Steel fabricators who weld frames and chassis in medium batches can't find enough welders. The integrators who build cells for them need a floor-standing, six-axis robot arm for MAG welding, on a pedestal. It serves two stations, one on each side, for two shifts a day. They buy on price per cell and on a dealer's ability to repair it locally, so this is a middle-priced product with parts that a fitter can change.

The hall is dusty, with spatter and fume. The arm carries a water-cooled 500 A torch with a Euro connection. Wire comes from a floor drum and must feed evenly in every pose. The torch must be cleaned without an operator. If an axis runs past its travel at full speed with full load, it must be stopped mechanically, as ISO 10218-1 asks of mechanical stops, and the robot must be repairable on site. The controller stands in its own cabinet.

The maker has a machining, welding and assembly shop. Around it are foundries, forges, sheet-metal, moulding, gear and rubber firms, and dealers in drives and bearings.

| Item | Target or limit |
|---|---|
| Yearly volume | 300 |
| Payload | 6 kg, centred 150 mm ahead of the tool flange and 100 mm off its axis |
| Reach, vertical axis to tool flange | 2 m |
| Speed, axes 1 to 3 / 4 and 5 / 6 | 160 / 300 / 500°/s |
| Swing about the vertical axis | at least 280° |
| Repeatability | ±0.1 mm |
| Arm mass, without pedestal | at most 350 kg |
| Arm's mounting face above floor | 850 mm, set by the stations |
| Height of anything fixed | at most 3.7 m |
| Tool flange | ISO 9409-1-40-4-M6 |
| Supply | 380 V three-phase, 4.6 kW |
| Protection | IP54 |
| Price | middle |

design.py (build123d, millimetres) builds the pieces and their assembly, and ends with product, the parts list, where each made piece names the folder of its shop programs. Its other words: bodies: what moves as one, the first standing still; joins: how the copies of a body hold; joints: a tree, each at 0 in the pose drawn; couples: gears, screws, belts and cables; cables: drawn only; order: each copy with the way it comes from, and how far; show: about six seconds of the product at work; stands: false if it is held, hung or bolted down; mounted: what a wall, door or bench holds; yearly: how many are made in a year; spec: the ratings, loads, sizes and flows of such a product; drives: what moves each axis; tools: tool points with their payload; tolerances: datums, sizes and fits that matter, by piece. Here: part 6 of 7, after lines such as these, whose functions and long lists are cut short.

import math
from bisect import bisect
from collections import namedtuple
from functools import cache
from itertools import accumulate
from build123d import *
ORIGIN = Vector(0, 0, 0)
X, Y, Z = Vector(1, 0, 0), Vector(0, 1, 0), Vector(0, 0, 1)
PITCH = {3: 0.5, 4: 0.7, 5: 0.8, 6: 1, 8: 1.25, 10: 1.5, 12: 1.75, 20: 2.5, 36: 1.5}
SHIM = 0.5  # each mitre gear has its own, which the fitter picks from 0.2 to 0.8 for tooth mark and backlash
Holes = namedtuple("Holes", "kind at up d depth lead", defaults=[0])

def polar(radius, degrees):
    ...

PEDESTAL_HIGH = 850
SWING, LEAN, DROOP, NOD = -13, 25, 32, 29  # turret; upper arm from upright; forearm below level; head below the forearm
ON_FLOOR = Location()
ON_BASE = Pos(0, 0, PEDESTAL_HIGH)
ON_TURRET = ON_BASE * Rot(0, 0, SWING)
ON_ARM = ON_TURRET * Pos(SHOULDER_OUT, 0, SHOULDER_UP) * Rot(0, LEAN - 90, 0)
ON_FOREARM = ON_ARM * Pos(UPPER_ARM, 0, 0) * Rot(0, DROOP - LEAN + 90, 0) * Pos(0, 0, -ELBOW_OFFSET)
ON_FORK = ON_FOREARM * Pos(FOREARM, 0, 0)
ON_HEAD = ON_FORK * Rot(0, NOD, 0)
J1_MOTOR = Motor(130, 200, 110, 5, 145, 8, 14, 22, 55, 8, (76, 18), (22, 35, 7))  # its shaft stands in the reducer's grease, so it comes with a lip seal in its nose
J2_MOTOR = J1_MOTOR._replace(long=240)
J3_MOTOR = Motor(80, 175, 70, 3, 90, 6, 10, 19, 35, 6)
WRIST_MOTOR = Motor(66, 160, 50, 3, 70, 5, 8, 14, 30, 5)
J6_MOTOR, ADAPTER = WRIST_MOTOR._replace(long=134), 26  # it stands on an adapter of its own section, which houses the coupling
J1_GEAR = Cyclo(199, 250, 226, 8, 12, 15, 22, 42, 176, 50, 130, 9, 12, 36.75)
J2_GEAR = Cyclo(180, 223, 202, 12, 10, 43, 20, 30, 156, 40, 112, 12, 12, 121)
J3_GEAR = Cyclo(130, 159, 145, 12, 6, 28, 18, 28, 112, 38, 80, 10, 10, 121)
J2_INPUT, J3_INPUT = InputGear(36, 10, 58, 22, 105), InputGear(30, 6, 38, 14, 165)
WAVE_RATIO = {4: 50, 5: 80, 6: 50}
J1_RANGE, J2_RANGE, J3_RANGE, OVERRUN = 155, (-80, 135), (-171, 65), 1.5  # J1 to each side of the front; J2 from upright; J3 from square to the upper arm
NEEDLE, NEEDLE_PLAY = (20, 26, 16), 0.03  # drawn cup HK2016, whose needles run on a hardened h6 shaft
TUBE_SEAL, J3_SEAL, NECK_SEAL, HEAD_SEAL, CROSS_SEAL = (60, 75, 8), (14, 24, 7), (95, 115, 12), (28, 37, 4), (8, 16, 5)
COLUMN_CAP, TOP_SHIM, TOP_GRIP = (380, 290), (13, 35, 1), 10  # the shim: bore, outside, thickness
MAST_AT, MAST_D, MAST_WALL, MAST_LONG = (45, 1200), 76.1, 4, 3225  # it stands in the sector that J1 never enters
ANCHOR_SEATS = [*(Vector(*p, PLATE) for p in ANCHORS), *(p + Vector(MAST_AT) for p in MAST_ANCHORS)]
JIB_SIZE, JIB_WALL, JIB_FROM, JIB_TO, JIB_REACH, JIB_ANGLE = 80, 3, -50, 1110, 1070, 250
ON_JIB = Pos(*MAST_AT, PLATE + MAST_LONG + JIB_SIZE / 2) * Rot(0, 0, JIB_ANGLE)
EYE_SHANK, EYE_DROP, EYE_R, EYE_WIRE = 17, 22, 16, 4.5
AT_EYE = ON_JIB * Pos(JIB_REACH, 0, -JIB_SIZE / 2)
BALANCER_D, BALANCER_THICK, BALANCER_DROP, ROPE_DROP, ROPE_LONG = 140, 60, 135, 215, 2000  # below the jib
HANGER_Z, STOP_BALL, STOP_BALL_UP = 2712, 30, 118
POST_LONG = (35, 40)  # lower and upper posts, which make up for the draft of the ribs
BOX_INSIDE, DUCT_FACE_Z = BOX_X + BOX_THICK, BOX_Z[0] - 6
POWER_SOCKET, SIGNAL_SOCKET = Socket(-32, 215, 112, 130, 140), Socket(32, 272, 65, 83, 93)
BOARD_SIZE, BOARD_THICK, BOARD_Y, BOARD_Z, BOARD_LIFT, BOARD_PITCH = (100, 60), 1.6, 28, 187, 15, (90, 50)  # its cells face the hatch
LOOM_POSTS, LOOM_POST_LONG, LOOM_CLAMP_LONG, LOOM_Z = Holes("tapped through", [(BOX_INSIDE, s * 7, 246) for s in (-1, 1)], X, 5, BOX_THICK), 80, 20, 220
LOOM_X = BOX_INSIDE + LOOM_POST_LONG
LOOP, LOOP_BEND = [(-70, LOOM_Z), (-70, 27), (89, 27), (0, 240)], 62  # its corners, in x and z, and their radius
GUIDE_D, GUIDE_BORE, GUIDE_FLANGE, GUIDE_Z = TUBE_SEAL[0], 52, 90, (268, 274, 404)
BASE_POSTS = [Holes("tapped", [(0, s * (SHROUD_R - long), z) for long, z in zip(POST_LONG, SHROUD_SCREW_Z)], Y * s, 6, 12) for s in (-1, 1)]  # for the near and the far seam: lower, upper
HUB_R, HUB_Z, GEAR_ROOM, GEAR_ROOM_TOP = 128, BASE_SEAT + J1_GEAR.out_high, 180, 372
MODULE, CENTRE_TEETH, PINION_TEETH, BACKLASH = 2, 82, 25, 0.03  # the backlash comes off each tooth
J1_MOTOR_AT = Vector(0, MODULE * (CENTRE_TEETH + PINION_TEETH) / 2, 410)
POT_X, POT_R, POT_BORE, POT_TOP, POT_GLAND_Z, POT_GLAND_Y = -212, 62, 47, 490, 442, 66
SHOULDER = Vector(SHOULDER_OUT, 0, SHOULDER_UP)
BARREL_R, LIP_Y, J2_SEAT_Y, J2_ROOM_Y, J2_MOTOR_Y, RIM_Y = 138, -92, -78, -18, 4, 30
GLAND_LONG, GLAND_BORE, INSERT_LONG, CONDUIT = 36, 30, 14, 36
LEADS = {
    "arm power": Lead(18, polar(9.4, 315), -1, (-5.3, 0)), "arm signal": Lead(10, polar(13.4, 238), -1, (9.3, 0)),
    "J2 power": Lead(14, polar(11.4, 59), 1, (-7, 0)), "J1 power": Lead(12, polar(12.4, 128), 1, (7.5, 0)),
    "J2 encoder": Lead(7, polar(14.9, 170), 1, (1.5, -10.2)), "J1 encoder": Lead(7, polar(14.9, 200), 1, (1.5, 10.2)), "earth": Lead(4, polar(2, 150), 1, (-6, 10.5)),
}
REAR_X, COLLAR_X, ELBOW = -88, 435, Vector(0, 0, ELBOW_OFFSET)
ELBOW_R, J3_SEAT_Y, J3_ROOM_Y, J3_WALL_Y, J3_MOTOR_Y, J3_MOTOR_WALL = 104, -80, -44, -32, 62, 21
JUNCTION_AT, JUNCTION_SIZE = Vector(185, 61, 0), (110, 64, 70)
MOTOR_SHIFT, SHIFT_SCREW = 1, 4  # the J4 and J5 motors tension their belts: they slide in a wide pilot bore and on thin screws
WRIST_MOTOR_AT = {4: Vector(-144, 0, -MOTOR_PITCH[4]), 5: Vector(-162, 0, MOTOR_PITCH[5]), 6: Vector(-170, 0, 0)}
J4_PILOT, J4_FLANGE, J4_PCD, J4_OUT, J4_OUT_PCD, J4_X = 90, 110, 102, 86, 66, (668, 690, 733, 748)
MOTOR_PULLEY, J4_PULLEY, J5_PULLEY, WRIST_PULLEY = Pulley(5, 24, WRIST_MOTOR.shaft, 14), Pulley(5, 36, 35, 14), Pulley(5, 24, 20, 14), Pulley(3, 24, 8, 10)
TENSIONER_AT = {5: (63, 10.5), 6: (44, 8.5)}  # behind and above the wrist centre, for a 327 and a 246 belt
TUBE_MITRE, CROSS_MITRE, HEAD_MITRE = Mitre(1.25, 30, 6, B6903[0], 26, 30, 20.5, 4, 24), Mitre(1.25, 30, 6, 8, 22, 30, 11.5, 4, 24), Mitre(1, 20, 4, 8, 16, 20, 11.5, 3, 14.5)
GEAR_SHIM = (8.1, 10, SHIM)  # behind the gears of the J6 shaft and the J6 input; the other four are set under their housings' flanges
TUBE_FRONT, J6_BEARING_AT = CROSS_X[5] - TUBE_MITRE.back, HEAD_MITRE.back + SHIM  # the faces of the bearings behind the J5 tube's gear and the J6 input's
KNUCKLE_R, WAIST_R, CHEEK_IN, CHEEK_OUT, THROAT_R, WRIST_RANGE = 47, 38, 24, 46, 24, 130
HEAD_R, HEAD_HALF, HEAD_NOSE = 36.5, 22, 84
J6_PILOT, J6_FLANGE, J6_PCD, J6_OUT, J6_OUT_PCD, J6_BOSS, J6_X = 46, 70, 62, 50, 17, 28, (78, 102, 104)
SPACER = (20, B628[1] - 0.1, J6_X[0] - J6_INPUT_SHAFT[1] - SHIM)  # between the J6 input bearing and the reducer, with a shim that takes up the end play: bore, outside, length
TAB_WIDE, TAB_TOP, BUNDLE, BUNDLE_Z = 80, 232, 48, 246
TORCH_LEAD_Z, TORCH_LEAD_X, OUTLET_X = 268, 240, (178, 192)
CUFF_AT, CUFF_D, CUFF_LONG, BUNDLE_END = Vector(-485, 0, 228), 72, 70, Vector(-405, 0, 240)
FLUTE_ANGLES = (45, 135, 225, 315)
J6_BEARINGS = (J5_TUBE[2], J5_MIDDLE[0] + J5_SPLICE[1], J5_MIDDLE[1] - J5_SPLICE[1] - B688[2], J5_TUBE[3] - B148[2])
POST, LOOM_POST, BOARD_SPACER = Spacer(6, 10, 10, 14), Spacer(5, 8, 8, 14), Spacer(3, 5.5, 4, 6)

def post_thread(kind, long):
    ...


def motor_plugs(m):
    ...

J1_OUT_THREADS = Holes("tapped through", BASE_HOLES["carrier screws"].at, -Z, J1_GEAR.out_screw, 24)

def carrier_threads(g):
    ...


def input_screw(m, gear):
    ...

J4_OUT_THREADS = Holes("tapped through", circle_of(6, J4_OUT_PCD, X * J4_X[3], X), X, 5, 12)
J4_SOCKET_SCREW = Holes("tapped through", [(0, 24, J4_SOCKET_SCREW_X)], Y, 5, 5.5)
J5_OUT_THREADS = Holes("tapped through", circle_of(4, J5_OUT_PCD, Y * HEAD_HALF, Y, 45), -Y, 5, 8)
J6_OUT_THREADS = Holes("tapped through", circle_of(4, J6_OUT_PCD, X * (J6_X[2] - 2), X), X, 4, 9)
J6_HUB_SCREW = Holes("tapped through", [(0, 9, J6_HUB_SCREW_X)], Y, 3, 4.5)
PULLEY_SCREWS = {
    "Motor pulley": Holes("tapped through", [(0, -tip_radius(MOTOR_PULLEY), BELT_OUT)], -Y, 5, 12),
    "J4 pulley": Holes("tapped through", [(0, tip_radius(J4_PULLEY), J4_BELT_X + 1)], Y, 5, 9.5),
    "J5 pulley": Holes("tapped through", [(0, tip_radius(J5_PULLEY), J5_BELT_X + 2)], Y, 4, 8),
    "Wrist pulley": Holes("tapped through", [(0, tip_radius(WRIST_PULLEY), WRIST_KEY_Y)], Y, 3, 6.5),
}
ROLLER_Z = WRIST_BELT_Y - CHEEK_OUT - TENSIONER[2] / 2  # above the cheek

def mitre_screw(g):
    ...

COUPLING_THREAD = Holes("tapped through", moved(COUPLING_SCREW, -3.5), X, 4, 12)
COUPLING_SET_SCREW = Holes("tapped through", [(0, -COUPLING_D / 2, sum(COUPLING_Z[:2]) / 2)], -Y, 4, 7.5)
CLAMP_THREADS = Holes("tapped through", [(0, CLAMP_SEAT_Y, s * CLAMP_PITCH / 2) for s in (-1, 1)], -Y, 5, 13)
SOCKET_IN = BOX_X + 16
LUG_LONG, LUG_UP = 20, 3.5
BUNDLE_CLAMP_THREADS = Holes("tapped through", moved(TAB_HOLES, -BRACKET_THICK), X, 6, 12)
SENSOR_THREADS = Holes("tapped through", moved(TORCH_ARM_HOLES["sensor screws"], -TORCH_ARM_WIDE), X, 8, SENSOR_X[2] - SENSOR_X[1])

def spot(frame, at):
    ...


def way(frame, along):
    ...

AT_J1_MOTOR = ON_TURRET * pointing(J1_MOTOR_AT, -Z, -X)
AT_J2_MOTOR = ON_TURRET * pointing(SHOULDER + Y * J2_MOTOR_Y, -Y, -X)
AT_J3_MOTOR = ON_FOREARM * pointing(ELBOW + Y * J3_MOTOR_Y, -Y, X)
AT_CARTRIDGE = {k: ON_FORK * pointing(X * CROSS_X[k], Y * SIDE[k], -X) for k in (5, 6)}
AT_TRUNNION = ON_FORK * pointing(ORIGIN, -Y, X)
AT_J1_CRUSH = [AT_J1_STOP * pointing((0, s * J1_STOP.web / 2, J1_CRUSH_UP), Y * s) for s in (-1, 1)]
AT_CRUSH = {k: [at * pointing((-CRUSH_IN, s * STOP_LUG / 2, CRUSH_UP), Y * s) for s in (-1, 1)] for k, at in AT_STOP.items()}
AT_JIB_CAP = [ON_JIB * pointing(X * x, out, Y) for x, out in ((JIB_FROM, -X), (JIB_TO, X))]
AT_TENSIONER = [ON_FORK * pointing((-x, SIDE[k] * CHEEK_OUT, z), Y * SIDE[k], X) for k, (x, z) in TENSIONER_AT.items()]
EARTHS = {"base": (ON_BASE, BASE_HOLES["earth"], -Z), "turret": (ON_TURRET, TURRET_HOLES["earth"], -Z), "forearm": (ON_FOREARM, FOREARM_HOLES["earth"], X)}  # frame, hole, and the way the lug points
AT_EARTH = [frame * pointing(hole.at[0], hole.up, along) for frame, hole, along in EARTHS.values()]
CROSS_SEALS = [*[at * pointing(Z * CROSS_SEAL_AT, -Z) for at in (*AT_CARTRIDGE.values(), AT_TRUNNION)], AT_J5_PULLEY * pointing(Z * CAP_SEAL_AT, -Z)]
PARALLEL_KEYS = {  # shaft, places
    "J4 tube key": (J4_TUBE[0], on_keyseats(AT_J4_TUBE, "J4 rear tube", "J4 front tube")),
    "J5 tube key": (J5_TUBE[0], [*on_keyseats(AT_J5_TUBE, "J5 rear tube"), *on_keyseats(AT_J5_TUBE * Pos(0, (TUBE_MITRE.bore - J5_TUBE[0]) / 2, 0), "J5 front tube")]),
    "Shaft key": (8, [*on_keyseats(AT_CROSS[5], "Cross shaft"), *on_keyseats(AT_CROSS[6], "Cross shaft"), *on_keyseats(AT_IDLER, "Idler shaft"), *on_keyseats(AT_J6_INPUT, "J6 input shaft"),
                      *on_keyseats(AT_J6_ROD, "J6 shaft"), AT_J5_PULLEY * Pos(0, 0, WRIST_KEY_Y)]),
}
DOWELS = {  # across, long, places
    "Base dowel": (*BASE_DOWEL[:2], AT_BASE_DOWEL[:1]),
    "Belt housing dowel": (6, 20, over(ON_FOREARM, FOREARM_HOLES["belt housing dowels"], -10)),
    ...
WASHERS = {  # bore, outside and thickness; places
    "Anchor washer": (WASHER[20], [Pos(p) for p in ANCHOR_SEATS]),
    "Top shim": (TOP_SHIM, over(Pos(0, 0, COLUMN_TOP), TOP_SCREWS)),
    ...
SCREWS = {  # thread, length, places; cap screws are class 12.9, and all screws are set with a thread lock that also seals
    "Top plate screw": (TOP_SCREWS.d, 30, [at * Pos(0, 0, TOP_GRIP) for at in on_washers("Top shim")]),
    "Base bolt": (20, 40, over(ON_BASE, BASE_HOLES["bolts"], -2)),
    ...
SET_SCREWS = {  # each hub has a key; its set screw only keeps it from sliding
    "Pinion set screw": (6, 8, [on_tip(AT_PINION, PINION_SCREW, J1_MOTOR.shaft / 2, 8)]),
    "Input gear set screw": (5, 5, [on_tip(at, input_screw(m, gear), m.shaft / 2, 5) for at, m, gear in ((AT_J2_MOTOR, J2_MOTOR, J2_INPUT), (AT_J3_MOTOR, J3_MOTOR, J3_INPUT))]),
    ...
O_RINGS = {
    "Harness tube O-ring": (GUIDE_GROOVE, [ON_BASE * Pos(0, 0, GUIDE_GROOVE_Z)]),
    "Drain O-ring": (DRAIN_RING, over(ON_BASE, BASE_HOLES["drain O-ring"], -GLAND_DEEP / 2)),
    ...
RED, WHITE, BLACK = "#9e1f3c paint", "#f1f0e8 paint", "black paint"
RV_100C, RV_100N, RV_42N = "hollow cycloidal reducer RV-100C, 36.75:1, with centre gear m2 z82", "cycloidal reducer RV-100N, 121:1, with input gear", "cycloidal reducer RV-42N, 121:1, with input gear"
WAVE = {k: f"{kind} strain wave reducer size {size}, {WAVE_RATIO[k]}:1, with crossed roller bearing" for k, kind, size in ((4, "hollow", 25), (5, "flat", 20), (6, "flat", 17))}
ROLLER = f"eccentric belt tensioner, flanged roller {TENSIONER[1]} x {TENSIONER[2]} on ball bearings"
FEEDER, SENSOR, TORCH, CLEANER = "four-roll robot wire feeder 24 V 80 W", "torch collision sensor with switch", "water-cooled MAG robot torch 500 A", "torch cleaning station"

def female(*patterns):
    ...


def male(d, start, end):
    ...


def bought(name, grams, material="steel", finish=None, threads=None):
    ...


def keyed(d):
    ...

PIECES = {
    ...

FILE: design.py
    **{f"{name} washer": {"bought": f"ISO7089 M{d}"} for name, d in (("Anchor", 20), ("J2 carrier", J2_GEAR.out_screw), ("J3 carrier", J3_GEAR.out_screw), ("Belt motor", SHIFT_SCREW))},
    "Earth lug": bought("ring lug M6 for 4 mm2", 2, "copper"), "Diamond pin": bought("diamond locating pin 12 x 36, hardened", 25),
    "Jib cap": bought(f"ribbed end plug for square tube {JIB_SIZE} x {JIB_WALL}", 38, "LDPE", "#f1f0e8 plastic"),
    "Eye bolt": bought("eye bolt M10 x 17", 90, finish="zinc steel", threads=male(10, EYE_SHANK, 0)), "Eye nut": {"bought": "ISO4032 M10"},
    "Balancer": bought(f"spring balancer 3 to 5 kg, rope {ROPE_LONG} long", 2400, "aluminium", BLACK), "Bundle hanger": bought(f"hose saddle {BUNDLE} with snap hook and stop ball", 120, "PA6", "black plastic"),
    "Shroud screw": {"bought": "ISO7380 M6x12", "finish": "zinc steel"},
    **{name: bought(f"hexagon spacer M{kind.d} x {long}, male and female", grams, finish="zinc steel", threads=male(kind.d, 0, -kind.stud) + female(post_thread(kind, long)))
       for name, kind, long, grams in (("Lower post", POST, POST_LONG[0], 23), ("Upper post", POST, POST_LONG[1], 23), ("Loom post", LOOM_POST, LOOM_POST_LONG, 34), ("Board standoff", BOARD_SPACER, BOARD_LIFT, 3))},
    "Power socket": bought("heavy modular connector 24B IP65, keyed, 500 V, with modules of 70, 40, 16 and 10 A", 480, "aluminium", "grey paint"),
    "Signal socket": bought("heavy rectangular connector 10B IP65, keyed, 42 poles 10 A 250 V", 280, "aluminium", "grey paint"),
    "Loom clamp": bought("cable clamp 36 with rubber lining", 45, "PA6", "black plastic"),
    "Junction box": bought("harness junction box IP65 with keyed plugs 16 A 500 V", 450, "aluminium", BLACK),
    **{f"{name} gland insert": bought("split sealing insert for gland M36, holes " + ", ".join(str(lead.d) for lead in LEADS.values() if lead.side == side), 8, "rubber NBR", "black rubber")
       for name, side in (("Near", -1), ("Far", 1))},
    "Conduit gland": bought("conduit gland M36 x 1.5", 50, "PA6", "black plastic", male(36, 0, -14)),
    "Conduit clamp": bought("conduit clamp 36 with M5 inserts", 30, "PA6", "black plastic", female(CLAMP_THREADS)),
    "Bundle clamp": bought("conduit clamp 48 with M6 inserts", 80, "PA6", "black plastic", female(BUNDLE_CLAMP_THREADS)),
    "Tensioner eccentric": bought(ROLLER, 14), "Tensioner roller": bought(ROLLER, 20),
    "J5 tube needle bearing": bought("sealed drawn cup needle bearing HK2016-2RS, {} x {} x {}".format(*NEEDLE), 18),
    **{name: bought("shim ring {} x {} x {}".format(*size), grams) for name, size, grams in (("Gear shim", GEAR_SHIM, 0.1), ("Spacer shim", (*SPACER[:2], SHIM), 0.5), ("Top shim", TOP_SHIM, 6.5))},
    **{name: bought("lip seal {} x {} x {} NBR".format(*size), grams, "rubber NBR", "black rubber")
       for name, size, grams in (("Harness tube seal", TUBE_SEAL, 25), ("J3 seal", J3_SEAL, 5), ("Neck seal", NECK_SEAL, 60), ("Head seal", HEAD_SEAL, 4), ("Cross seal", CROSS_SEAL, 2))},
    "J1 case": bought(RV_100C, 7000), "J1 carrier": bought(RV_100C, 10000, threads=female(J1_OUT_THREADS)), "J1 centre gear": bought(RV_100C, 2700),
    "J2 case": bought(RV_100N, 4700, finish="blackened steel"), "J2 carrier": bought(RV_100N, 9200, finish="blackened steel", threads=female(carrier_threads(J2_GEAR))),
    "J2 input gear": bought(RV_100N, 380, threads=female(input_screw(J2_MOTOR, J2_INPUT))),
    "J3 case": bought(RV_42N, 2200, finish="blackened steel"), "J3 carrier": bought(RV_42N, 4100, finish="blackened steel", threads=female(carrier_threads(J3_GEAR))),
    "J3 input gear": bought(RV_42N, 260, threads=female(input_screw(J3_MOTOR, J3_INPUT))),
    "J4 circular spline": bought(WAVE[4], 900), "J4 flexspline": bought(WAVE[4], 700, threads=female(J4_OUT_THREADS)), "J4 wave generator": bought(WAVE[4], 450, threads=female(J4_SOCKET_SCREW)),
    "J5 circular spline": bought(WAVE[5], 150), "J5 flexspline": bought(WAVE[5], 240, threads=female(J5_OUT_THREADS)), "J5 wave generator": bought(WAVE[5], 110),
    "J6 circular spline": bought(WAVE[6], 280, finish=RED), "J6 flexspline": bought(WAVE[6], 130, threads=female(J6_OUT_THREADS)), "J6 wave generator": bought(WAVE[6], 70, threads=female(J6_HUB_SCREW)),
    **{name: bought(f"timing pulley HTD {p.pitch}M, {p.teeth} teeth, {keyed(p.bore)}", grams, "aluminium", threads=female(PULLEY_SCREWS[name]))
       for name, p, grams in (("Motor pulley", MOTOR_PULLEY, 45), ("J4 pulley", J4_PULLEY, 100), ("J5 pulley", J5_PULLEY, 30), ("Wrist pulley", WRIST_PULLEY, 12))},
    "J4 rear belt": bought("toothed belt HTD 340-5M-12", 16, "rubber CR", "black rubber"), "J5 rear belt": bought("toothed belt HTD 310-5M-12", 15, "rubber CR", "black rubber"),
    "J5 belt": bought("toothed belt HTD 327-3M-9", 7, "rubber CR", "black rubber"), "J6 belt": bought("toothed belt HTD 246-3M-9", 5, "rubber CR", "black rubber"),
    **{name: bought(f"hardened and ground bevel gear, mitre, m{g.module} z{g.teeth}, {keyed(g.bore)}", grams, threads=female(mitre_screw(g)))
       for name, g, grams in (("Tube mitre gear", TUBE_MITRE, 50), ("Cross mitre gear", CROSS_MITRE, 60), ("Head mitre gear", HEAD_MITRE, 14))},
    "Coupling motor hub": bought("jaw coupling hub 28, bore 14 with keyway", 16, "aluminium", threads=female(COUPLING_SET_SCREW)), "Coupling spider": bought("backlash-free spider for jaw coupling 28", 3, "TPU", "red plastic"),
    "Coupling shaft hub": bought("jaw coupling clamp hub 28, bore 8", 19, "aluminium", threads=female(COUPLING_THREAD)),
    "Collision sensor": bought(SENSOR, 800, "aluminium", BLACK), "Sensor face": bought(SENSOR, 200, "aluminium", threads=female(SENSOR_THREADS)),
    "Torch handle": bought(TORCH, 600, "PA6", "#22354f plastic"), "Torch neck": bought(TORCH, 250, "stainless steel"), "Gas nozzle": bought(TORCH, 120, "copper"),
    "Feeder case": bought(FEEDER, 3600, "PA6", RED), "Feeder window": bought(FEEDER, 110, "PC", "clear"), "Feeder drive plate": bought(FEEDER, 1500, "aluminium"),
    "Feeder fittings": bought(FEEDER, 1400, "PA6", "black plastic", [{"male": True, "d": 36, "pitch": PITCH[36], "from": [OUTLET_X[1], 0, TORCH_LEAD_Z], "to": [OUTLET_X[0], 0, TORCH_LEAD_Z]}]),
    "Torch plug": bought("Euro central plug of the torch lead, 500 A", 200, "aluminium", threads=female(Holes("tapped through", [X * OUTLET_X[0]], -X, 36, OUTLET_X[1] + 2 - OUTLET_X[0]))),
    "Wire cutter": bought(CLEANER, 6500, finish="zinc steel"), "Nozzle reamer": bought(CLEANER, 6000, finish="#1468d8 paint"),
    "Sprayer": bought(CLEANER, 1200, "aluminium", "grey paint"), "Sprayer cap": bought(CLEANER, 200, "PP", "#3f92e6 plastic"),
    "Valve box": bought("solenoid valve box 24 V for the torch cleaner", 1500, "aluminium", BLACK),
    "Terminal box": bought("terminal box IP65, 24 V 6 A, for the torch cleaner", 600, "PC", "#d4d6d2 plastic"),
}
PIECES["Upper arm"]["inside"] = "#2a1418 paint"
PIECES["Conduit clamp screw"]["finish"] = PIECES["Zero bolt"]["finish"] = "zinc steel"
COUNT = {**{name: len(spec[-1]) for table in (SCREWS, SET_SCREWS, O_RINGS, WASHERS, PARALLEL_KEYS, DOWELS) for name, spec in table.items()},
         **dict.fromkeys(("Anchor", "Anchor nut"), len(ANCHOR_SEATS)), **dict.fromkeys(("Shroud screw", "Board standoff", "Feeder post"), 4), "Cross seal": len(CROSS_SEALS),
         **dict.fromkeys(("Conduit gland", "Stop block", "Conduit clamp", "Tensioner eccentric", "Window cover", "Window gasket", "J5 tube needle bearing", "Cross shim", "J1 crush cup", "J2 crush cup", "J3 crush cup", "Loom post", "Jib cap"), 2)}


def named(*names):
    """Copies by name: one with its number, or all of a piece."""
    return [copy for name in names for copy in ([name] if name.rpartition("-")[2].isdigit() else [f"{name}-{k + 1}" for k in range(COUNT.get(name, 1))])]


def some(name, *numbers):
    return [f"{name}-{k}" for k in numbers]


def inner(name, *numbers):
    return some(f"{name} inner ring", *numbers or (1,))


def outer(name, *numbers):
    return some(f"{name} outer ring", *numbers or (1,))


def bearing(name, *numbers):
    return inner(name, *numbers) + outer(name, *numbers)


def stator(name, k=1):
    return [f"{name} motor {part}-{k}" for part in ("stator", "brake", "encoder", "seal") if f"{name} motor {part}" in PIECES]


def motor(name, k=1):
    return [*stator(name, k), f"{name} motor rotor-{k}"]


FEEDER_PARTS = ["Feeder case", "Feeder window", "Feeder drive plate", "Feeder fittings"]
TORCH_PARTS = ["Torch handle", "Torch neck", "Gas nozzle"]
BODIES = {  # the belts, which run, are listed with the links that house them
    "base": named("Foot plate"),
    "hanger": named("Bundle hanger"),
    "turret": named("Turret", "J1 case", "J1 case screw", "J1 O-ring", "Harness tube seal", *outer("Centre bearing"), *stator("J1"), *stator("J2"), "Main motor screw", "Motor O-ring", "J2 case", "J2 case screw", "J2 O-ring",
                    "Pot cap", "Pot gasket", "Pot cap screw", "Conduit gland", "Near gland insert", "Far gland insert", "Zero bolt", *some("Grease plug", 1, 2, 3), "Earth lug-2", "Earth screw-2"),
    "J1 centre gear": named("J1 centre gear", *inner("Centre bearing")),
    "J1 rotor": named("J1 motor rotor", "J1 pinion", "Pinion set screw"),
    "J2 rotor": named("J2 motor rotor", "J2 input gear", "Input gear set screw-1"),
    "upper arm": named("Upper arm", "J2 carrier", "J2 carrier screw", "J2 carrier washer", "J3 carrier", "J3 carrier screw", "J3 carrier washer", "Carrier O-ring", "Stop block", "Arm stop screw",
                       "J2 crush cup", "J3 crush cup", "Crush cup screw", "Conduit clamp", "Conduit clamp screw", *some("Grease plug", 4, 5)),
    "forearm": named("Forearm housing", "J3 case", "J3 case screw", "J3 O-ring", "J3 seal", "J3 seal carrier", "Grease plug-6", *stator("J3"), "J3 motor screw", "Junction box", "Junction box screw", "Belt housing", "Belt housing screw", "Belt housing dowel",
                     "Window cover", "Window gasket", "Window screw", *stator("Wrist", 1), *stator("Wrist", 2), *stator("J6"), "Motor adapter", "Belt motor screw", "Belt motor washer", "J6 motor screw", "J4 rear belt", "J5 rear belt",
                     *outer("J4 tube bearing"), "Extension", "Collar screw", "Collar dowel", "J4 circular spline", "J4 case screw", "Neck seal", "Earth lug-3", "Earth screw-3", "Bundle clamp", "Bundle clamp screw",
                     "Feeder post", "Feeder bracket", "Bracket screw", "Feeder screw", "Torch plug", *FEEDER_PARTS),
    "J3 rotor": named("J3 motor rotor", "J3 input gear", "Input gear set screw-2"),
    "J4 rotor": named("Wrist motor rotor-1", "Motor pulley-1", "Motor pulley set screw-1"),
    "J5 rotor": named("Wrist motor rotor-2", "Motor pulley-2", "Motor pulley set screw-2"),
    "J4 tube": named("J4 rear tube", "J4 front tube", "J4 tube key", "J4 pulley", "J4 wave generator", "Tube set screw", *inner("J4 tube bearing"), "J5 tube needle bearing"),
    "fork": named("Wrist neck", "Neck screw", "J4 flexspline", "Wrist fork", "Fork screw", "Fork dowel", "Wrist O-ring", "Tube cartridge", "Tube cartridge screw", *outer("J5 tube front bearing"), *some("Cross cartridge", 1, 2),
                  "Tube shim", "Cross shim", "Trunnion shim", "Bearing retainer", "Retainer screw", "J5 input cap",
                  *outer("Cross bearing", *range(1, 8)), "Cross seal", "Far cheek screw", "Near cheek screw", "J5 circular spline", "J5 case screw", "Trunnion", *inner("Head bearing"), "J5 belt", "J6 belt",
                  "J5 belt cover", "J6 belt cover", "Cover screw", "J5 cover gasket", "J6 cover gasket", "Tensioner eccentric", "Tensioner screw", "Wrist grease plug-1"),
    "J5 tensioner": named("Tensioner roller-1"),
    "J6 tensioner": named("Tensioner roller-2"),
    "J5 tube": named("J5 rear tube", "J5 middle tube", "J5 front tube", "J5 tube key", "J5 pulley", "J5 pulley set screw", "Tube mitre gear", "Mitre set screw-1",
                     *inner("J5 tube front bearing"), *outer("J6 shaft bearing", 1, 2, 3), *outer("J6 shaft front bearing")),
    "J6 shaft": named("J6 shaft", "Shaft key-9", "Coupling shaft hub", "Coupling screw", "Coupling spider", "Coupling motor hub", "Coupling set screw", "J6 motor rotor", "Cross mitre gear-3", "Mitre set screw-4",
                      "Gear shim-1", *inner("J6 shaft bearing", 1, 2, 3), *inner("J6 shaft front bearing")),
    "J5 cross shaft": named("Cross shaft-1", *some("Shaft key", 1, 2), "Cross mitre gear-1", "Mitre set screw-2", "Wrist pulley-1", "Wrist pulley set screw-1", *inner("Cross bearing", 1, 2)),
    "J6 cross shaft": named("Cross shaft-2", *some("Shaft key", 3, 4), "Cross mitre gear-2", "Mitre set screw-3", "Wrist pulley-3", "Wrist pulley set screw-3", *inner("Cross bearing", 3, 4)),
    "J5 input": named("J5 wave generator", "Shaft key-10", "Wrist pulley-2", "Wrist pulley set screw-2", *inner("Cross bearing", 7), *inner("J5 input bearing")),
    "J6 idler": named("Idler shaft", *some("Shaft key", 5, 6), "Head mitre gear-1", "Head set screw-1", "Wrist pulley-4", "Wrist pulley set screw-4", *inner("Cross bearing", 5, 6)),
    "head": named("Wrist head", "Head screw", "J5 flexspline", *outer("Head bearing"), "Head seal", *outer("J5 input bearing"), *outer("J6 input bearing"), "Bearing spacer", "Spacer shim",
                  "J6 circular spline", "J6 case screw", "Wrist grease plug-2"),
    "J6 input": named("J6 input shaft", *some("Shaft key", 7, 8), "Head mitre gear-2", "Gear shim-2", *some("Head set screw", 2, 3), "J6 wave generator", *inner("J6 input bearing")),
    "flange": named("Tool flange", "J6 flexspline", "Tool flange screw", "Tool pin", "Collision sensor", "Sensor face", "Sensor screw", "Torch arm", "Torch arm screw", "Torch arm dowel", "Torch saddle", "Saddle screw",
                    "Index pin", "Torch cap", "Torch cap screw", *TORCH_PARTS),
}


def hinge(name, on, moves, frame, at, axis, ends=None):
    return {"name": name, "type": "hinge", "on": on, "moves": moves, "at": spot(frame, at), "axis": way(frame, axis), **({"range": list(ends)} if ends else {})}


def spindle(name, on, frame, at, axis):
    return hinge(name, on, name, frame, at, axis)


ROPE_OUT = round(AT_EYE.position.Z - ROPE_DROP - HANGER_Z - STOP_BALL_UP - STOP_BALL / 2)
ELBOW_BENT, FRONT = DROOP - LEAN, -90  # J1's range lies evenly about the front, with the mast behind it
# The ranges are the controller's. In the cell it also keeps the arm off pedestal and floor
JOINTS = [
    hinge("J1", "base", "turret", ON_BASE, Z * HUB_Z, Z, [FRONT + s * J1_RANGE - SWING for s in (-1, 1)]),
    hinge("J2", "turret", "upper arm", ON_ARM, Y * J2_SEAT_Y, Y, [end - LEAN for end in J2_RANGE]),
    hinge("J3", "upper arm", "forearm", ON_FOREARM, ELBOW + Y * J3_SEAT_Y, Y, [end - ELBOW_BENT for end in J3_RANGE]),  # folded further, the forearm would lie on the shoulder
    hinge("J4", "forearm", "fork", ON_FOREARM, X * J4_X[2], X, (-180, 180)),
    hinge("J5", "fork", "head", ON_FORK, ORIGIN, Y, (-WRIST_RANGE - NOD, WRIST_RANGE - NOD)),
    hinge("J6", "head", "flange", ON_HEAD, X * J6_X[1], X, (-360, 360)),
    spindle("J1 centre gear", "turret", ON_TURRET, Z * GEAR_ROOM_TOP, Z),
    spindle("J1 rotor", "turret", ON_TURRET, J1_MOTOR_AT, Z),
    spindle("J2 rotor", "turret", ON_TURRET, SHOULDER, Y),
    spindle("J3 rotor", "forearm", ON_FOREARM, ELBOW + Y * J3_MOTOR_Y, Y),
    spindle("J4 tube", "forearm", ON_FOREARM, X * REAR_X, X),
    spindle("J4 rotor", "forearm", ON_FOREARM, WRIST_MOTOR_AT[4], X),
    spindle("J5 input", "fork", ON_FORK, Y * CHEEK_OUT, Y),
    spindle("J5 cross shaft", "fork", AT_CARTRIDGE[5], Z * CHEEK_OUT, Z),
    spindle("J5 tube", "fork", ON_FORK, X * TUBE_FRONT, X),  # its other two bearings sit in the J4 tube
    spindle("J5 rotor", "forearm", ON_FOREARM, WRIST_MOTOR_AT[5], X),
    spindle("J6 input", "head", ON_HEAD, X * HEAD_MITRE.back, X),
    spindle("J6 idler", "head", ON_HEAD, -Y * HEAD_HALF, -Y),
    spindle("J6 cross shaft", "fork", AT_CARTRIDGE[6], Z * CHEEK_OUT, Z),
    spindle("J6 shaft", "fork", ON_FOREARM, X * J6_BEARINGS[-1], X),  # its four bearings sit in the J5 tube
    *[spindle(f"J{k} tensioner", "fork", at, Z * ROLLER_Z, Z) for k, at in zip(TENSIONER_AT, AT_TENSIONER)],
    {"name": "balancer", "type": "cord", "on": "base", "moves": "hanger", "at": spot(AT_EYE, -Z * ROPE_DROP), "axis": [0, 0, -1], "range": [-ROPE_OUT, ROPE_LONG - ROPE_OUT], "holds_by": "load"},
]


def couple(follows, drive, between, **how):
    return {"follows": follows, "drive": drive, "between": named(*between), **how}


COUPLES = [
    couple("J1 centre gear", "J1", ("J1 centre gear", "J1 carrier"), ratio=-J1_GEAR.ratio, unit=True),
    couple("J1 rotor", "J1 centre gear", ("J1 pinion", "J1 centre gear"), ratio=-CENTRE_TEETH / PINION_TEETH),
    couple("J2 rotor", "J2", ("J2 input gear", "J2 carrier"), ratio=J2_GEAR.ratio, unit=True),
    couple("J3 rotor", "J3", ("J3 input gear", "J3 carrier"), ratio=-J3_GEAR.ratio, unit=True),
    couple("J4 tube", "J4", ("J4 wave generator", "J4 flexspline"), ratio=-WAVE_RATIO[4], unit=True),
    couple("J4 rotor", "J4 tube", ("Motor pulley-1", "J4 pulley"), belt="J4 rear belt-1"),
    couple("J5 input", "J5", ("J5 wave generator", "J5 flexspline"), ratio=-WAVE_RATIO[5], unit=True),
    couple("J5 cross shaft", "J5 input", ("Wrist pulley-1", "Wrist pulley-2"), belt="J5 belt-1"),
    couple("J5 tube", "J5 cross shaft", ("Tube mitre gear", "Cross mitre gear-1"), ratio=1),
    couple("J5 rotor", "J5 tube", ("Motor pulley-2", "J5 pulley"), belt="J5 rear belt-1"),
    couple("J6 input", "J6", ("J6 wave generator", "J6 flexspline"), ratio=-WAVE_RATIO[6], unit=True),
    couple("J6 idler", "J6 input", ("Head mitre gear-1", "Head mitre gear-2"), ratio=-1),
    couple("J6 cross shaft", "J6 idler", ("Wrist pulley-3", "Wrist pulley-4"), belt="J6 belt-1"),
    couple("J6 shaft", "J6 cross shaft", ("Cross mitre gear-3", "Cross mitre gear-2"), ratio=1),
]


def drive(joint, name, k, rated, peak, speed, **more):
    return {"joint": joint, "by": [f"{name} motor stator-{k}", f"{name} motor rotor-{k}"], "rated": rated, "peak": peak, "speed": speed, "brake": True, **more}


# The main axes are rated by their motors at 80% efficiency, the wrist axes within the 39 and 98, 24 and 51, 11 and 23 N m of their strain wave gears.
# The J6 motor turns with J5 as well as with J4
DRIVES = [drive("J1", "J1", 1, 610, 1800, 160), drive("J2", "J2", 1, 920, 2500, 160), drive("J3", "J3", 1, 310, 920, 160),
          drive("J4", "Wrist", 1, 39, 98, 300), drive("J5", "Wrist", 2, 21, 44, 300, **{"with": "J4"}), drive("J6", "J6", 1, 7, 23, 500, **{"with": "J4"})]


def joined(how, *pairs):
    return [[a, b, how] for first, second in pairs for a in named(*[first] * isinstance(first, str) or first) for b in named(*[second] * isinstance(second, str) or second)]


SIDES, WEBS = some("Side plate", 1, 2), some("Web", 1, 2)
JOINS = [
    # MAG fillet welds
    *joined("weld", (SIDES + WEBS, "Foot plate"), (WEBS, SIDES), (SIDES + WEBS, "Column cap"), ("Cleaner bracket", SIDES), ("Mast", "Mast foot"), ("Jib", "Mast")),
    *joined("press", ("Base dowel", "Top plate"), (["Belt housing dowel", "Collar dowel"], "Forearm housing"), ("Fork dowel", "Wrist neck"), ("Tool pin", "Tool flange"), ("Jib cap", "Jib"),
            ("Torch arm dowel", "Torch arm"), ("Index pin", "Torch saddle"), ("Near gland insert", "Conduit gland-1"), ("Far gland insert", "Conduit gland-2"),
            ("Harness tube seal", "Turret"), ("J3 seal", "J3 seal carrier"), ("Neck seal", "Extension"), ("Head seal", "Wrist head"),
            ("Cross seal-1", "Cross cartridge-1"), ("Cross seal-2", "Cross cartridge-2"), ("Cross seal-3", "Trunnion"), ("Cross seal-4", "J5 input cap"),
            ("J4 rear tube", "J4 front tube"), (["J5 rear tube", "J5 front tube"], "J5 middle tube"),
            ("J5 tube needle bearing-1", "J4 rear tube"), ("J5 tube needle bearing-2", "J4 front tube"), (outer("J5 tube front bearing"), "Tube cartridge"),
            (outer("J6 shaft bearing", 1), "J5 rear tube"), (outer("J6 shaft bearing", 2, 3), "J5 middle tube"), (outer("J6 shaft front bearing"), "J5 front tube"),
            (outer("Cross bearing", 1, 2), "Cross cartridge-1"), (outer("Cross bearing", 3, 4), "Cross cartridge-2"), (outer("Cross bearing", 5, 6), "Trunnion"),
            (outer("Cross bearing", 7), "J5 input cap"), (inner("Cross bearing", 7) + inner("J5 input bearing"), "J5 wave generator"),
            (outer("Head bearing"), "Wrist head"), (inner("Centre bearing"), "J1 centre gear")),
    # Retaining compound, of the grade that a puller parts; the rings that are not listed slide
    *joined("glue", (inner("J6 shaft bearing", 1, 2, 3) + inner("J6 shaft front bearing"), "J6 shaft"), (inner("J6 input bearing"), "J6 input shaft"), (inner("J4 tube bearing"), "J4 rear tube"), (inner("J5 tube front bearing"), "J5 front tube"),
            (outer("Centre bearing"), "Turret"), ("Diamond pin", "Top plate"), ("J3 seal carrier", "Forearm housing")),
    # The torch is clamped between cap and saddle; its handle insulates it
    *joined("clamp", ("Coupling shaft hub", "J6 shaft"), ("Torch handle", "Torch cap")),
    *joined("linked", ("Balancer", "Eye bolt")),
]


def put(names, frame=ON_FLOOR, along=None, travel=60):
    step = {"put": named(*[names] * isinstance(names, str) or names)}
    return {**step, "from": way(frame, along), "travel": travel} if along else step


def put_by(names, frame, *moves):
    return {**put(names), "path": [way(frame, move) for move in moves]}


def group(name, *steps):
    return {"group": name, "steps": list(steps)}


def fit(name, frame, along, travel):
    return {"put": [f"@{name}"], "from": way(frame, along), "travel": travel}


def drive_in(name, *numbers, travel=None):
    """One step for screws of a kind that stand parallel."""
    _, long, places = {**SCREWS, **SET_SCREWS}[name]
    return put(some(name, *numbers) or name, places[numbers[0] - 1 if numbers else 0], Z, travel or long + 25)


def lay_on(name, travel=120):
    """One step for the washers of a kind."""
    return put(name, WASHERS[name][1][0], Z, travel)


def lay_key(name, k):
    return put(f"{name}-{k}", PARALLEL_KEYS[name][1][k - 1], Y, 20)


def pin(name, *numbers):
    """One step for dowels of a kind that stand parallel."""
    return put(some(name, *numbers) or name, DOWELS[name][2][numbers[0] - 1 if numbers else 0], Z, 40)


def earth(k):
    return [put(f"Earth lug-{k}", AT_EARTH[k - 1], Z), drive_in("Earth screw", k)]


def cartridge(name, frame, k, housing_name, shaft_name, gear, screw):
    """A short shaft with its mitre gear, pushed through the two bearings and the seal of its housing."""
    return [group(f"{name} shaft", put(shaft_name), lay_key("Shaft key", 2 * k - 1), put(gear, frame, -Z), drive_in(*screw)),
            group(name, put(housing_name), put(f"Cross seal-{k}", frame, Z), put(bearing("Cross bearing", 2 * k - 1), frame, -Z), put(bearing("Cross bearing", 2 * k), frame, Z), fit(f"{name} shaft", frame, -Z, 80),
                  lay_key("Shaft key", 2 * k))]


# The wrist's gears are packed with grease. Flanges that have neither O-ring nor gasket are set on flange sealant, which is not drawn
ORDER = [
    group("pedestal", put("Foot plate"), put("Side plate-1", ON_FLOOR, Z), put("Web-1", ON_FLOOR, X), put("Web-2", ON_FLOOR, X), put("Side plate-2", ON_FLOOR, X), put("Column cap", ON_FLOOR, Z),
          put("Cleaner bracket", ON_FLOOR, -Y, 250)),
    group("mast", put("Mast foot"), put("Mast", ON_FLOOR, Z), put("Jib", ON_FLOOR, Z), put("Eye bolt", ON_FLOOR, -Z, 120), put_by("Eye nut", ON_JIB, Z * 20, X * 80), put_by("Balancer", ON_JIB, Z * 7, Y * 150),
          *[put(f"Jib cap-{k}", at, Z) for k, at in enumerate(AT_JIB_CAP, 1)]),
    {"put": ["@pedestal"]}, fit("mast", ON_FLOOR, Y, 100),
    *[put(f"{name}-{k + 1}", ON_FLOOR, Z, 100) for k in range(len(ANCHOR_SEATS)) for name in ("Anchor", "Anchor washer", "Anchor nut")],
    lay_on("Top shim"), put("Top plate", ON_FLOOR, Z), drive_in("Top plate screw"), put(["Base dowel", "Diamond pin"], ON_FLOOR, Z),
    group("centre gear", put("J1 centre gear"), put(bearing("Centre bearing"), ON_FLOOR, Z)),
    group("turret", put("Turret"), put("Harness tube seal", ON_TURRET, -Z, 100), fit("centre gear", ON_TURRET, -Z, 100), put("J1 O-ring", ON_TURRET, -Z), put(["J1 case", "J1 carrier"], ON_TURRET, -Z, 100),
          drive_in("J1 case screw"), put("Zero bolt", ON_TURRET, Z), *[drive_in("Grease plug", k) for k in (1, 2, 3)]),
    group("connector box", put("Connector box"), put("Board standoff", ON_FLOOR, X), put("Loom post", ON_FLOOR, X), put(["Power socket", "Signal socket"], ON_FLOOR, -X), drive_in("Socket screw"),
          put("Battery board", ON_FLOOR, X, 100), drive_in("Board screw"), put("Loom clamp", ON_FLOOR, X), drive_in("Loom clamp screw")),
    group("base", put("Base"), put("J1 stop block", ON_FLOOR, Z), drive_in("J1 stop screw", travel=80),
          *[step for n, at in enumerate(AT_J1_CRUSH, 1) for step in (put(f"J1 crush cup-{n}", at, Z), drive_in("J1 cup screw", n, travel=50))], *earth(1),
          put("Harness tube", ON_FLOOR, Z, 120), drive_in("Harness tube screw", travel=160), put(["Harness tube O-ring", "Drain O-ring"], ON_FLOOR, Z, 140), drive_in("Grease plug", 7),
          fit("turret", ON_FLOOR, Z, 150), drive_in("J1 carrier screw", travel=320),
          *[put([f"Lower post-{k + 1}", f"Upper post-{k + 1}"], ON_FLOOR, holes.up) for k, holes in enumerate(BASE_POSTS)],
          put("Front shroud", ON_FLOOR, X, 300), put("Rear shroud", ON_FLOOR, -X, 300), put(some("Shroud screw", 1, 2), ON_FLOOR, -Y), put(some("Shroud screw", 3, 4), ON_FLOOR, Y)),
    fit("base", ON_FLOOR, Z, 100), *[put_by(f"Base bolt-{k + 1}", ON_FLOOR, Z * 45, out * 120) for k, out in enumerate((X, Y, -X, -Y))],
    put("Box gasket", ON_FLOOR, -X, 100), fit("connector box", ON_FLOOR, -X, 150), drive_in("Box screw", travel=90), put("Hatch gasket", ON_FLOOR, -X), put("Battery hatch", ON_FLOOR, -X), drive_in("Hatch screw"),
    group("J1 motor", put(motor("J1")), put("J1 pinion", AT_J1_MOTOR, Z), drive_in("Pinion set screw")),
    put("Motor O-ring-1", ON_FLOOR, Z), fit("J1 motor", ON_FLOOR, Z, 300), drive_in("Main motor screw", 1, 2, 3, 4, travel=230),
    put("J2 O-ring", ON_TURRET, -Y), put(["J2 case", "J2 carrier"], ON_TURRET, -Y, 150), drive_in("J2 case screw"),
    group("J2 motor", put(motor("J2")), put("J2 input gear", AT_J2_MOTOR, Z, 80), drive_in("Input gear set screw", 1)),
    *earth(2), put("Motor O-ring-2", ON_TURRET, Y), fit("J2 motor", ON_TURRET, Y, 200), drive_in("Main motor screw", 5, 6, 7, 8, travel=270),
    group("upper arm", put("Upper arm"), put_by("Conduit clamp-1", ON_ARM, -X * 120, -Y * 100), put_by("Conduit clamp-2", ON_ARM, X * 155, -Y * 100), drive_in("Conduit clamp screw"),
          put("Stop block", ON_ARM, Y), drive_in("Arm stop screw"), *[put(f"J{k} crush cup-{n}", at, Z) for k, places in AT_CRUSH.items() for n, at in enumerate(places, 1)],
          *[drive_in("Crush cup screw", n) for n in (1, 2, 3, 4)], put(some("Grease plug", 4, 5), ON_ARM, -Y, 100)),
    put("Carrier O-ring-1", ON_ARM, -Y), fit("upper arm", ON_ARM, -Y, 150), lay_on("J2 carrier washer"), drive_in("J2 carrier screw", travel=120),
    group("J3 motor", put(motor("J3")), put("J3 input gear", AT_J3_MOTOR, Z), drive_in("Input gear set screw", 2)),
    group("elbow", put("Forearm housing"), put("J3 seal carrier", ON_FOREARM, -Y, 100), put("J3 seal", ON_FOREARM, -Y, 100), put("J3 O-ring", ON_FOREARM, -Y), put(["J3 case", "J3 carrier"], ON_FOREARM, -Y, 100),
          drive_in("J3 case screw"), drive_in("Grease plug", 6), put("Carrier O-ring-2", ON_FOREARM, -Y), put(bearing("J4 tube bearing"), ON_FOREARM, -X), pin("Belt housing dowel"), pin("Collar dowel")),
    fit("elbow", ON_FOREARM, Y, 150), lay_on("J3 carrier washer"), drive_in("J3 carrier screw", travel=120),
    fit("J3 motor", ON_FOREARM, Y, 200), drive_in("J3 motor screw", travel=200),
    put("Extension", ON_FOREARM, X), *[put_by(some("Collar screw", k + 1, k + 5), ON_FOREARM, X * 40, Vector(0, *polar(80, angle))) for k, angle in enumerate(FLUTE_ANGLES)],
    group("J4 tube", put("J4 front tube"), put("J5 tube needle bearing-2", ON_FOREARM, -X), put("J4 rear tube", ON_FOREARM, -X), put("J5 tube needle bearing-1", ON_FOREARM, -X), lay_key("J4 tube key", 2)),
    group("J4 drive", put(["J4 circular spline", "J4 flexspline", "J4 wave generator"]), fit("J4 tube", ON_FOREARM, -X, 60), drive_in("Tube set screw", 1)),
    fit("J4 drive", ON_FOREARM, X, 900), drive_in("J4 case screw", travel=70), put("Neck seal", ON_FOREARM, X),
    lay_key("J4 tube key", 1), put("J4 pulley", ON_FOREARM, -X), drive_in("Tube set screw", 2),
    put("Wrist neck", ON_FOREARM, X), drive_in("Neck screw", travel=100), pin("Fork dowel"), put("Wrist O-ring", ON_FOREARM, X),
    group("tube cartridge", put("Tube cartridge"), put(bearing("J5 tube front bearing"), ON_FOREARM, X), put("Bearing retainer", ON_FOREARM, X), drive_in("Retainer screw"), put("Tube shim", ON_FOREARM, X)),
    group("inner shafts", put("J5 middle tube"), put(bearing("J6 shaft bearing", 2), ON_FOREARM, -X), put(bearing("J6 shaft bearing", 3), ON_FOREARM, X), put("J6 shaft", ON_FOREARM, X, 760),
          put("J5 rear tube", ON_FOREARM, -X, 380), put("J5 front tube", ON_FOREARM, X, 380), put(bearing("J6 shaft bearing", 1), ON_FOREARM, -X), put(bearing("J6 shaft front bearing"), ON_FOREARM, X),
          fit("tube cartridge", ON_FOREARM, X, 120), lay_key("J5 tube key", 2), put("Tube mitre gear", ON_FOREARM, X, 80), drive_in("Mitre set screw", 1),
          put("Gear shim-1", ON_FOREARM, X), lay_key("Shaft key", 9), put("Cross mitre gear-3", ON_FOREARM, X), drive_in("Mitre set screw", 4)),
    *cartridge("J5 cartridge", AT_CARTRIDGE[5], 1, "Cross cartridge-1", "Cross shaft-1", "Cross mitre gear-1", ("Mitre set screw", 2)),
    *cartridge("J6 cartridge", AT_CARTRIDGE[6], 2, "Cross cartridge-2", "Cross shaft-2", "Cross mitre gear-2", ("Mitre set screw", 3)),

    *cartridge("trunnion", AT_TRUNNION, 3, "Trunnion", "Idler shaft", "Head mitre gear-1", ("Head set screw", 1)),
    group("J6 input shaft", put("J6 input shaft"), lay_key("Shaft key", 8)),
    group("J6 drive", put(["J6 circular spline", "J6 flexspline", "J6 wave generator"]), fit("J6 input shaft", ON_HEAD, -X, 60), drive_in("Head set screw", 3), put("Bearing spacer", ON_HEAD, -X, 90),
          put("Spacer shim", ON_HEAD, -X), put(bearing("J6 input bearing"), ON_HEAD, -X), put("Gear shim-2", ON_HEAD, -X), lay_key("Shaft key", 7), put("Head mitre gear-2", ON_HEAD, -X), drive_in("Head set screw", 2)),
    group("tool flange", put("Tool flange"), pin("Tool pin")),
    group("head", put("Wrist head"), put(bearing("Head bearing"), ON_HEAD, -Y), put("Head seal", ON_HEAD, -Y), fit("J6 drive", ON_HEAD, X, 110), drive_in("J6 case screw"), fit("tool flange", ON_HEAD, X, 60),
          drive_in("Tool flange screw"), drive_in("Wrist grease plug", 2)),
    group("J5 drive", put(["J5 circular spline", "J5 flexspline", "J5 wave generator"]), put(bearing("J5 input bearing"), ON_FORK, -Y)),
    group("J5 cap", put("J5 input cap"), put(bearing("Cross bearing", 7), ON_FORK, -Y)),
    group("wrist", put("Wrist fork"), fit("inner shafts", ON_FORK, -X, 120), drive_in("Tube cartridge screw"), fit("head", ON_FORK, X, 120),
          fit("J5 drive", ON_FORK, Y, 60), fit("J5 cap", ON_FORK, Y, 60), put("Cross seal-4", ON_FORK, Y), drive_in("J5 case screw"), drive_in("Head screw", travel=90),
          put(["Trunnion shim", "Cross shim-2"], ON_FORK, -Y), put("Cross shim-1", ON_FORK, Y), fit("trunnion", ON_FORK, -Y, 70),
          fit("J5 cartridge", ON_FORK, Y, 70), fit("J6 cartridge", ON_FORK, -Y, 70), drive_in("Far cheek screw"), drive_in("Near cheek screw"), drive_in("Wrist grease plug", 1), lay_key("Shaft key", 10),
          put(some("Wrist pulley", 1, 2), ON_FORK, Y), put(some("Wrist pulley", 3, 4), ON_FORK, -Y), *[drive_in("Wrist pulley set screw", k) for k in (1, 2, 3, 4)], put("J5 belt", ON_FORK, Y), put("J6 belt", ON_FORK, -Y),
          *[step for k, at in enumerate(AT_TENSIONER, 1) for step in (put([f"Tensioner eccentric-{k}", f"Tensioner roller-{k}"], at, Z), drive_in("Tensioner screw", k))],
          put("J5 cover gasket", ON_FORK, Y), put("J6 cover gasket", ON_FORK, -Y), put("J5 belt cover", ON_FORK, Y), put("J6 belt cover", ON_FORK, -Y), drive_in("Cover screw", 1, 2, 3, 4), drive_in("Cover screw", 5, 6, 7, 8)),
    fit("wrist", ON_FORK, X, 1000), *[put_by(some("Fork screw", k, k + 2), ON_FORK, X * 30, Z * s * 60) for k, s in ((1, 1), (2, -1))],
    put("J4 rear belt", ON_FOREARM, -X, 80), lay_key("J5 tube key", 1), put("J5 pulley", ON_FOREARM, -X), drive_in("J5 pulley set screw"), put("J5 rear belt", ON_FOREARM, -X),
    put("Coupling shaft hub", ON_FOREARM, -X), drive_in("Coupling screw"), put("Coupling spider", ON_FOREARM, -X), put("Belt housing", ON_FOREARM, -X, 100), drive_in("Belt housing screw", travel=100),
    *[step for k in (1, 2) for step in (group(f"wrist motor {k}", put(motor("Wrist", k)), put(f"Motor pulley-{k}", ON_FOREARM, X), drive_in("Motor pulley set screw", k)), fit(f"wrist motor {k}", ON_FOREARM, -X, 100))],
    lay_on("Belt motor washer", 200), drive_in("Belt motor screw", travel=200), put("Window gasket", ON_FOREARM, Y), put("Window cover", ON_FOREARM, Y), drive_in("Window screw"),
    group("J6 motor", put(motor("J6")), put("Coupling motor hub", ON_FOREARM, X), drive_in("Coupling set screw"), put("Motor adapter", ON_FOREARM, X)), fit("J6 motor", ON_FOREARM, -X, 200), drive_in("J6 motor screw", travel=200),
    put("Junction box", ON_FOREARM, Y), drive_in("Junction box screw", travel=100),
    put("Conduit gland-1", ON_TURRET, -Y), put("Near gland insert", ON_TURRET, -Y), put("Conduit gland-2", ON_TURRET, Y), put("Far gland insert", ON_TURRET, Y),
    put("Pot gasket", ON_FLOOR, Z), put("Pot cap", ON_FLOOR, Z), drive_in("Pot cap screw"),
    *earth(3), put("Feeder post", ON_FOREARM, Z), put("Feeder bracket", ON_FOREARM, Z), drive_in("Bracket screw"), put("Bundle clamp", ON_FOREARM, -X), drive_in("Bundle clamp screw"),
    put(FEEDER_PARTS, ON_FOREARM, Z, 100), drive_in("Feeder screw"), put("Torch plug", ON_FOREARM, X),
    put("Bundle hanger", ON_FLOOR, -Z),
    put(["Collision sensor", "Sensor face"], ON_HEAD, X), drive_in("Sensor screw", travel=130),
    group("saddle", put("Torch saddle"), pin("Index pin")),
    group("torch holder", put("Torch arm"), pin("Torch arm dowel", 1, 2), pin("Torch arm dowel", 3, 4), fit("saddle", ON_HEAD, -Z, 60), drive_in("Saddle screw")),
    fit("torch holder", ON_HEAD, X, 60), drive_in("Torch arm screw"), put(TORCH_PARTS, ON_HEAD, -Z), put("Torch cap", ON_HEAD, -Z), drive_in("Torch cap screw"),
    put(["Wire cutter", "Nozzle reamer", "Sprayer", "Sprayer cap"], ON_FLOOR, -Y), drive_in("Cleaner screw"), put("Valve box", ON_FLOOR, -X), drive_in("Valve box screw", travel=120),
    put("Terminal box", ON_FLOOR, X), drive_in("Terminal box screw", travel=120),
]
FRAMES = {"base": ON_BASE, "hanger": ON_BASE, "turret": ON_TURRET, "upper arm": ON_ARM, "forearm": ON_FOREARM, "flange": ON_HEAD}


def cable(d, *points, finish="black rubber"):
    """points: body, place and heading, both in that body's own frame."""
    return {"d": d, "finish": finish, "through": [[on, spot(FRAMES[on], at), way(FRAMES[on], Vector(heading).normalized())] for on, at, heading in points]}


def floor_point(x, y, z):
    return x, y, z - PEDESTAL_HIGH


def plug(origin, m, k, plugs_way, shaft_way):
    p = motor_plugs(m)[k]
    return origin + plugs_way * p.X + shaft_way * p.Z


EARTH_WIRE = "#9bc11e plastic"
GLAND_END = POT_GLAND_Y + GLAND_LONG
JUNCTION_REAR, JUNCTION_FAR = JUNCTION_AT.X - JUNCTION_SIZE[0] / 2, JUNCTION_AT.Y + JUNCTION_SIZE[1]
STRAPS = [("base", floor_point(-146, 1000, 2066), (-0.3, -0.6, 0.75)), ("hanger", floor_point(-93, 60, 2468), (1, -0.1, 0)), ("forearm", (-560, 0, 223), X)]
RISER_STRAPS = [("base", floor_point(-20, MAST_AT[1], 1375), Z), ("base", floor_point(-24, 1190, 1655), (-0.05, -0.1, 1))]
CUFF = ("forearm", CUFF_AT, BUNDLE_END - CUFF_AT)
CONDUIT_CUFF, CONDUIT_STRAP = ("turret", (-75, -217, 438), (1, -0.13, 0)), ("upper arm", (-40, -241, -13), (1, 0.14, 0))


def in_loop(u, v, steps=24):
    """A lead's places from the loom clamp to the foot of the J1 tube. The loom lies untwisted with the arm to the front, and takes J1's turn evenly along its length."""
    corners = [(LOOM_X + LOOM_CLAMP_LONG, LOOM_Z), *LOOP, (0, GUIDE_Z[2])]
    with BuildLine() as path:
        FilletPolyline(*[(x, 0, z) for x, z in corners], radius=LOOP_BEND)

    def place(share):
        off = Vector(u, v).rotate(Axis.Z, FRONT + (SWING - FRONT) * share)
        return path.wire() @ share + Y.cross(path.wire() % share) * off.X + Y * off.Y

    return [("base", place(k / steps), place(k / steps + 0.0001) - place(k / steps)) for k in range(steps) if place(k / steps).Z < GUIDE_Z[1]]


def harness_lead(name, y, z, *rest, **look):
    """One length from its socket, through the loom clamp, the loop and the J1 tube, out of its gland and on."""
    d, (u, v), side, (dx, dy) = LEADS[name]
    loop, gland = in_loop(u, v), [(POT_X + dx, side * out, POT_GLAND_Z - side * dy) for out in (POT_BORE + d, GLAND_END)]
    run_y, run_z = v - 5, POT_GLAND_Z + 2 + u
    radius = abs(gland[0][1] - run_y)
    bulge = radius - polar(radius, 45)[0]
    in_pot = [((POT_X + dx + radius, run_y, run_z), -X), ((POT_X + dx + bulge, run_y + side * bulge, (run_z + gland[0][2]) / 2), (-1, side, (gland[0][2] - run_z) / radius))]
    return cable(d, ("base", (SOCKET_IN, y, z), X), ("base", loop[0][1] - X * LOOM_CLAMP_LONG, X), *loop,
                 ("turret", (u, v - 4, GUIDE_Z[2] - 8), Z), ("turret", (-70, v - 10, 463 + u), -X), *[("turret", at, heading) for at, heading in in_pot],
                 *[("turret", at, Y * side) for at in gland], *[("turret", at, heading) for at, heading in rest], **look)


def sheath(d, long, on, at, heading, **look):
    along = Vector(heading).normalized() * long / 2
    return cable(d, (on, Vector(at) - along, heading), (on, Vector(at) + along, heading), **look)


def lug_end(on):
    """Where an earth wire enters its lug, and its heading there."""
    _, hole, along = EARTHS[on]
    return Vector(hole.at[0]) + hole.up * LUG_UP + along * LUG_LONG, -along


def wrist_lead(k, n):
    """From the junction box, past the J3 motor, to plug n of the motor of axis k."""
    z, y = (-24 + 16 * (k == 6) + 32 * (k == 5) + 8 * n), JUNCTION_AT.Y + 14 + 12 * n + 8 * (k - 4)
    end = plug(WRIST_MOTOR_AT[k] - X * ADAPTER, J6_MOTOR, n, Y, X) if k == 6 else plug(WRIST_MOTOR_AT[k], WRIST_MOTOR, n, Y, X)
    pass_z = -42 - 9 * (k == 6) if k != 5 else 100
    return cable(7 - n, ("forearm", (JUNCTION_REAR, y, z), -X), ("forearm", (0, y, pass_z), -X), ("forearm", (end.X + 50, 98 + 10 * n, end.Z), -X), ("forearm", end, -Y))


# Supply: the cabinet (left out) holds the six servo amplifiers, the 24 V supply and the two-channel stop circuit, which opens the drive contactors and drops the brakes.
#   Power socket: U V W and earth of each motor, 220 V, from its own amplifier, each phase on one pole. J2 16 A (48 peak) on 70 A poles and 4 mm2; J1 11 A (33) on 40 A poles and 2.5 mm2;
#   J3 5 A (15) on 16 A poles and 1.5 mm2; J4 and J5 2.8 A (8.4) and J6 1.6 A (4.8) on 16 A poles and 0.75 mm2; brakes 24 V, 3.4 A in all, on 10 A poles, one relay output each.
#   The socket's earth pole bonds the connector box; base, turret and forearm each have an earth screw and a wire of their own.
#   Signal socket: 5 V 1 A and a serial pair for each of the six encoders; the motors' thermal protectors; 3.6 V back-up from the battery board.
#   Seven torsion leads run unbroken from the sockets through the loom clamp, the loop and the J1 tube to the glands: power with brake, and encoder, to J1 and to J2; the turret's earth;
#   and, in the conduit, power and signal to the junction box, which feeds J3 to J6.
#   Welding bundle, from the welding source (left out): 500 A, gas, water, wire, and 24 V 4 A for the feeder; the torch lead carries them on, and the 24 V contact of the collision
#   sensor, which opens the stop circuit, back. Torch cleaner: 24 V 0.5 A through the terminal box, and air, to the valve box.
CABLES = [
    harness_lead("arm power", -23.5, 229),
    harness_lead("arm signal", 32, 256),
    harness_lead("J1 power", -21, 192, (plug(J1_MOTOR_AT, J1_MOTOR, 0, -X, -Z) + Vector(-60, 45, -25), (0.6, -0.3, 1)), (plug(J1_MOTOR_AT, J1_MOTOR, 0, -X, -Z), X)),
    harness_lead("J1 encoder", 36, 246, (plug(J1_MOTOR_AT, J1_MOTOR, 1, -X, -Z) + Vector(-65, 40, -65), (0.2, -0.3, 1)), (plug(J1_MOTOR_AT, J1_MOTOR, 1, -X, -Z), X)),
    harness_lead("J2 power", -30, 208, ((-110, 205, 440), X), ((40, 195, 470), (1, -0.2, 0.7)), ((95, 150, 590), (0.2, -0.2, 1)), (plug(SHOULDER + Y * J2_MOTOR_Y, J2_MOTOR, 0, -X, -Y), X)),
    harness_lead("J2 encoder", 44, 244, ((-110, 220, 456), X), ((30, 215, 485), (1, 0, 0.7)), ((90, 210, 595), (0.2, 0, 1)), (plug(SHOULDER + Y * J2_MOTOR_Y, J2_MOTOR, 1, -X, -Y), X)),
    harness_lead("earth", -20, 217, ((-110, 185, 425), X), ((70, 200, 440), (1, -0.2, 0.3)), ((150, 90, 540), (0.3, -0.8, 1)), lug_end("turret"), finish=EARTH_WIRE),
    cable(3, ("base", (BOX_INSIDE + BOARD_LIFT - 9, BOARD_Y + 22, BOARD_Z), Z), ("base", (BOX_INSIDE + 7, 58, 226), Z), ("base", (-206, 56, 276), (0.6, -0.2, 1)),
          ("base", (SOCKET_IN, SIGNAL_SOCKET.y + 8, 298), -X), finish="red plastic"),
    cable(4, ("base", (SOCKET_IN, POWER_SOCKET.y - 8, 170), X), ("base", (-160, -40, 135), -Z), ("base", (-135, -40, 100), X), ("base", (-110, -40, 135), Z), ("base", (-110, -40, 195), Z),
          ("base", (-150, -42, 235), -X), ("base", (-175, -42, 235), -X), ("base", (-197, -41, 257), Z), ("base", *lug_end("base")), finish=EARTH_WIRE),  # with slack, for drawing off the box
    cable(4, ("forearm", (JUNCTION_REAR, JUNCTION_AT.Y + 10, 28), -X), ("forearm", (104, 58, 90), (-0.2, -0.4, 1)), ("forearm", *lug_end("forearm")), finish=EARTH_WIRE),
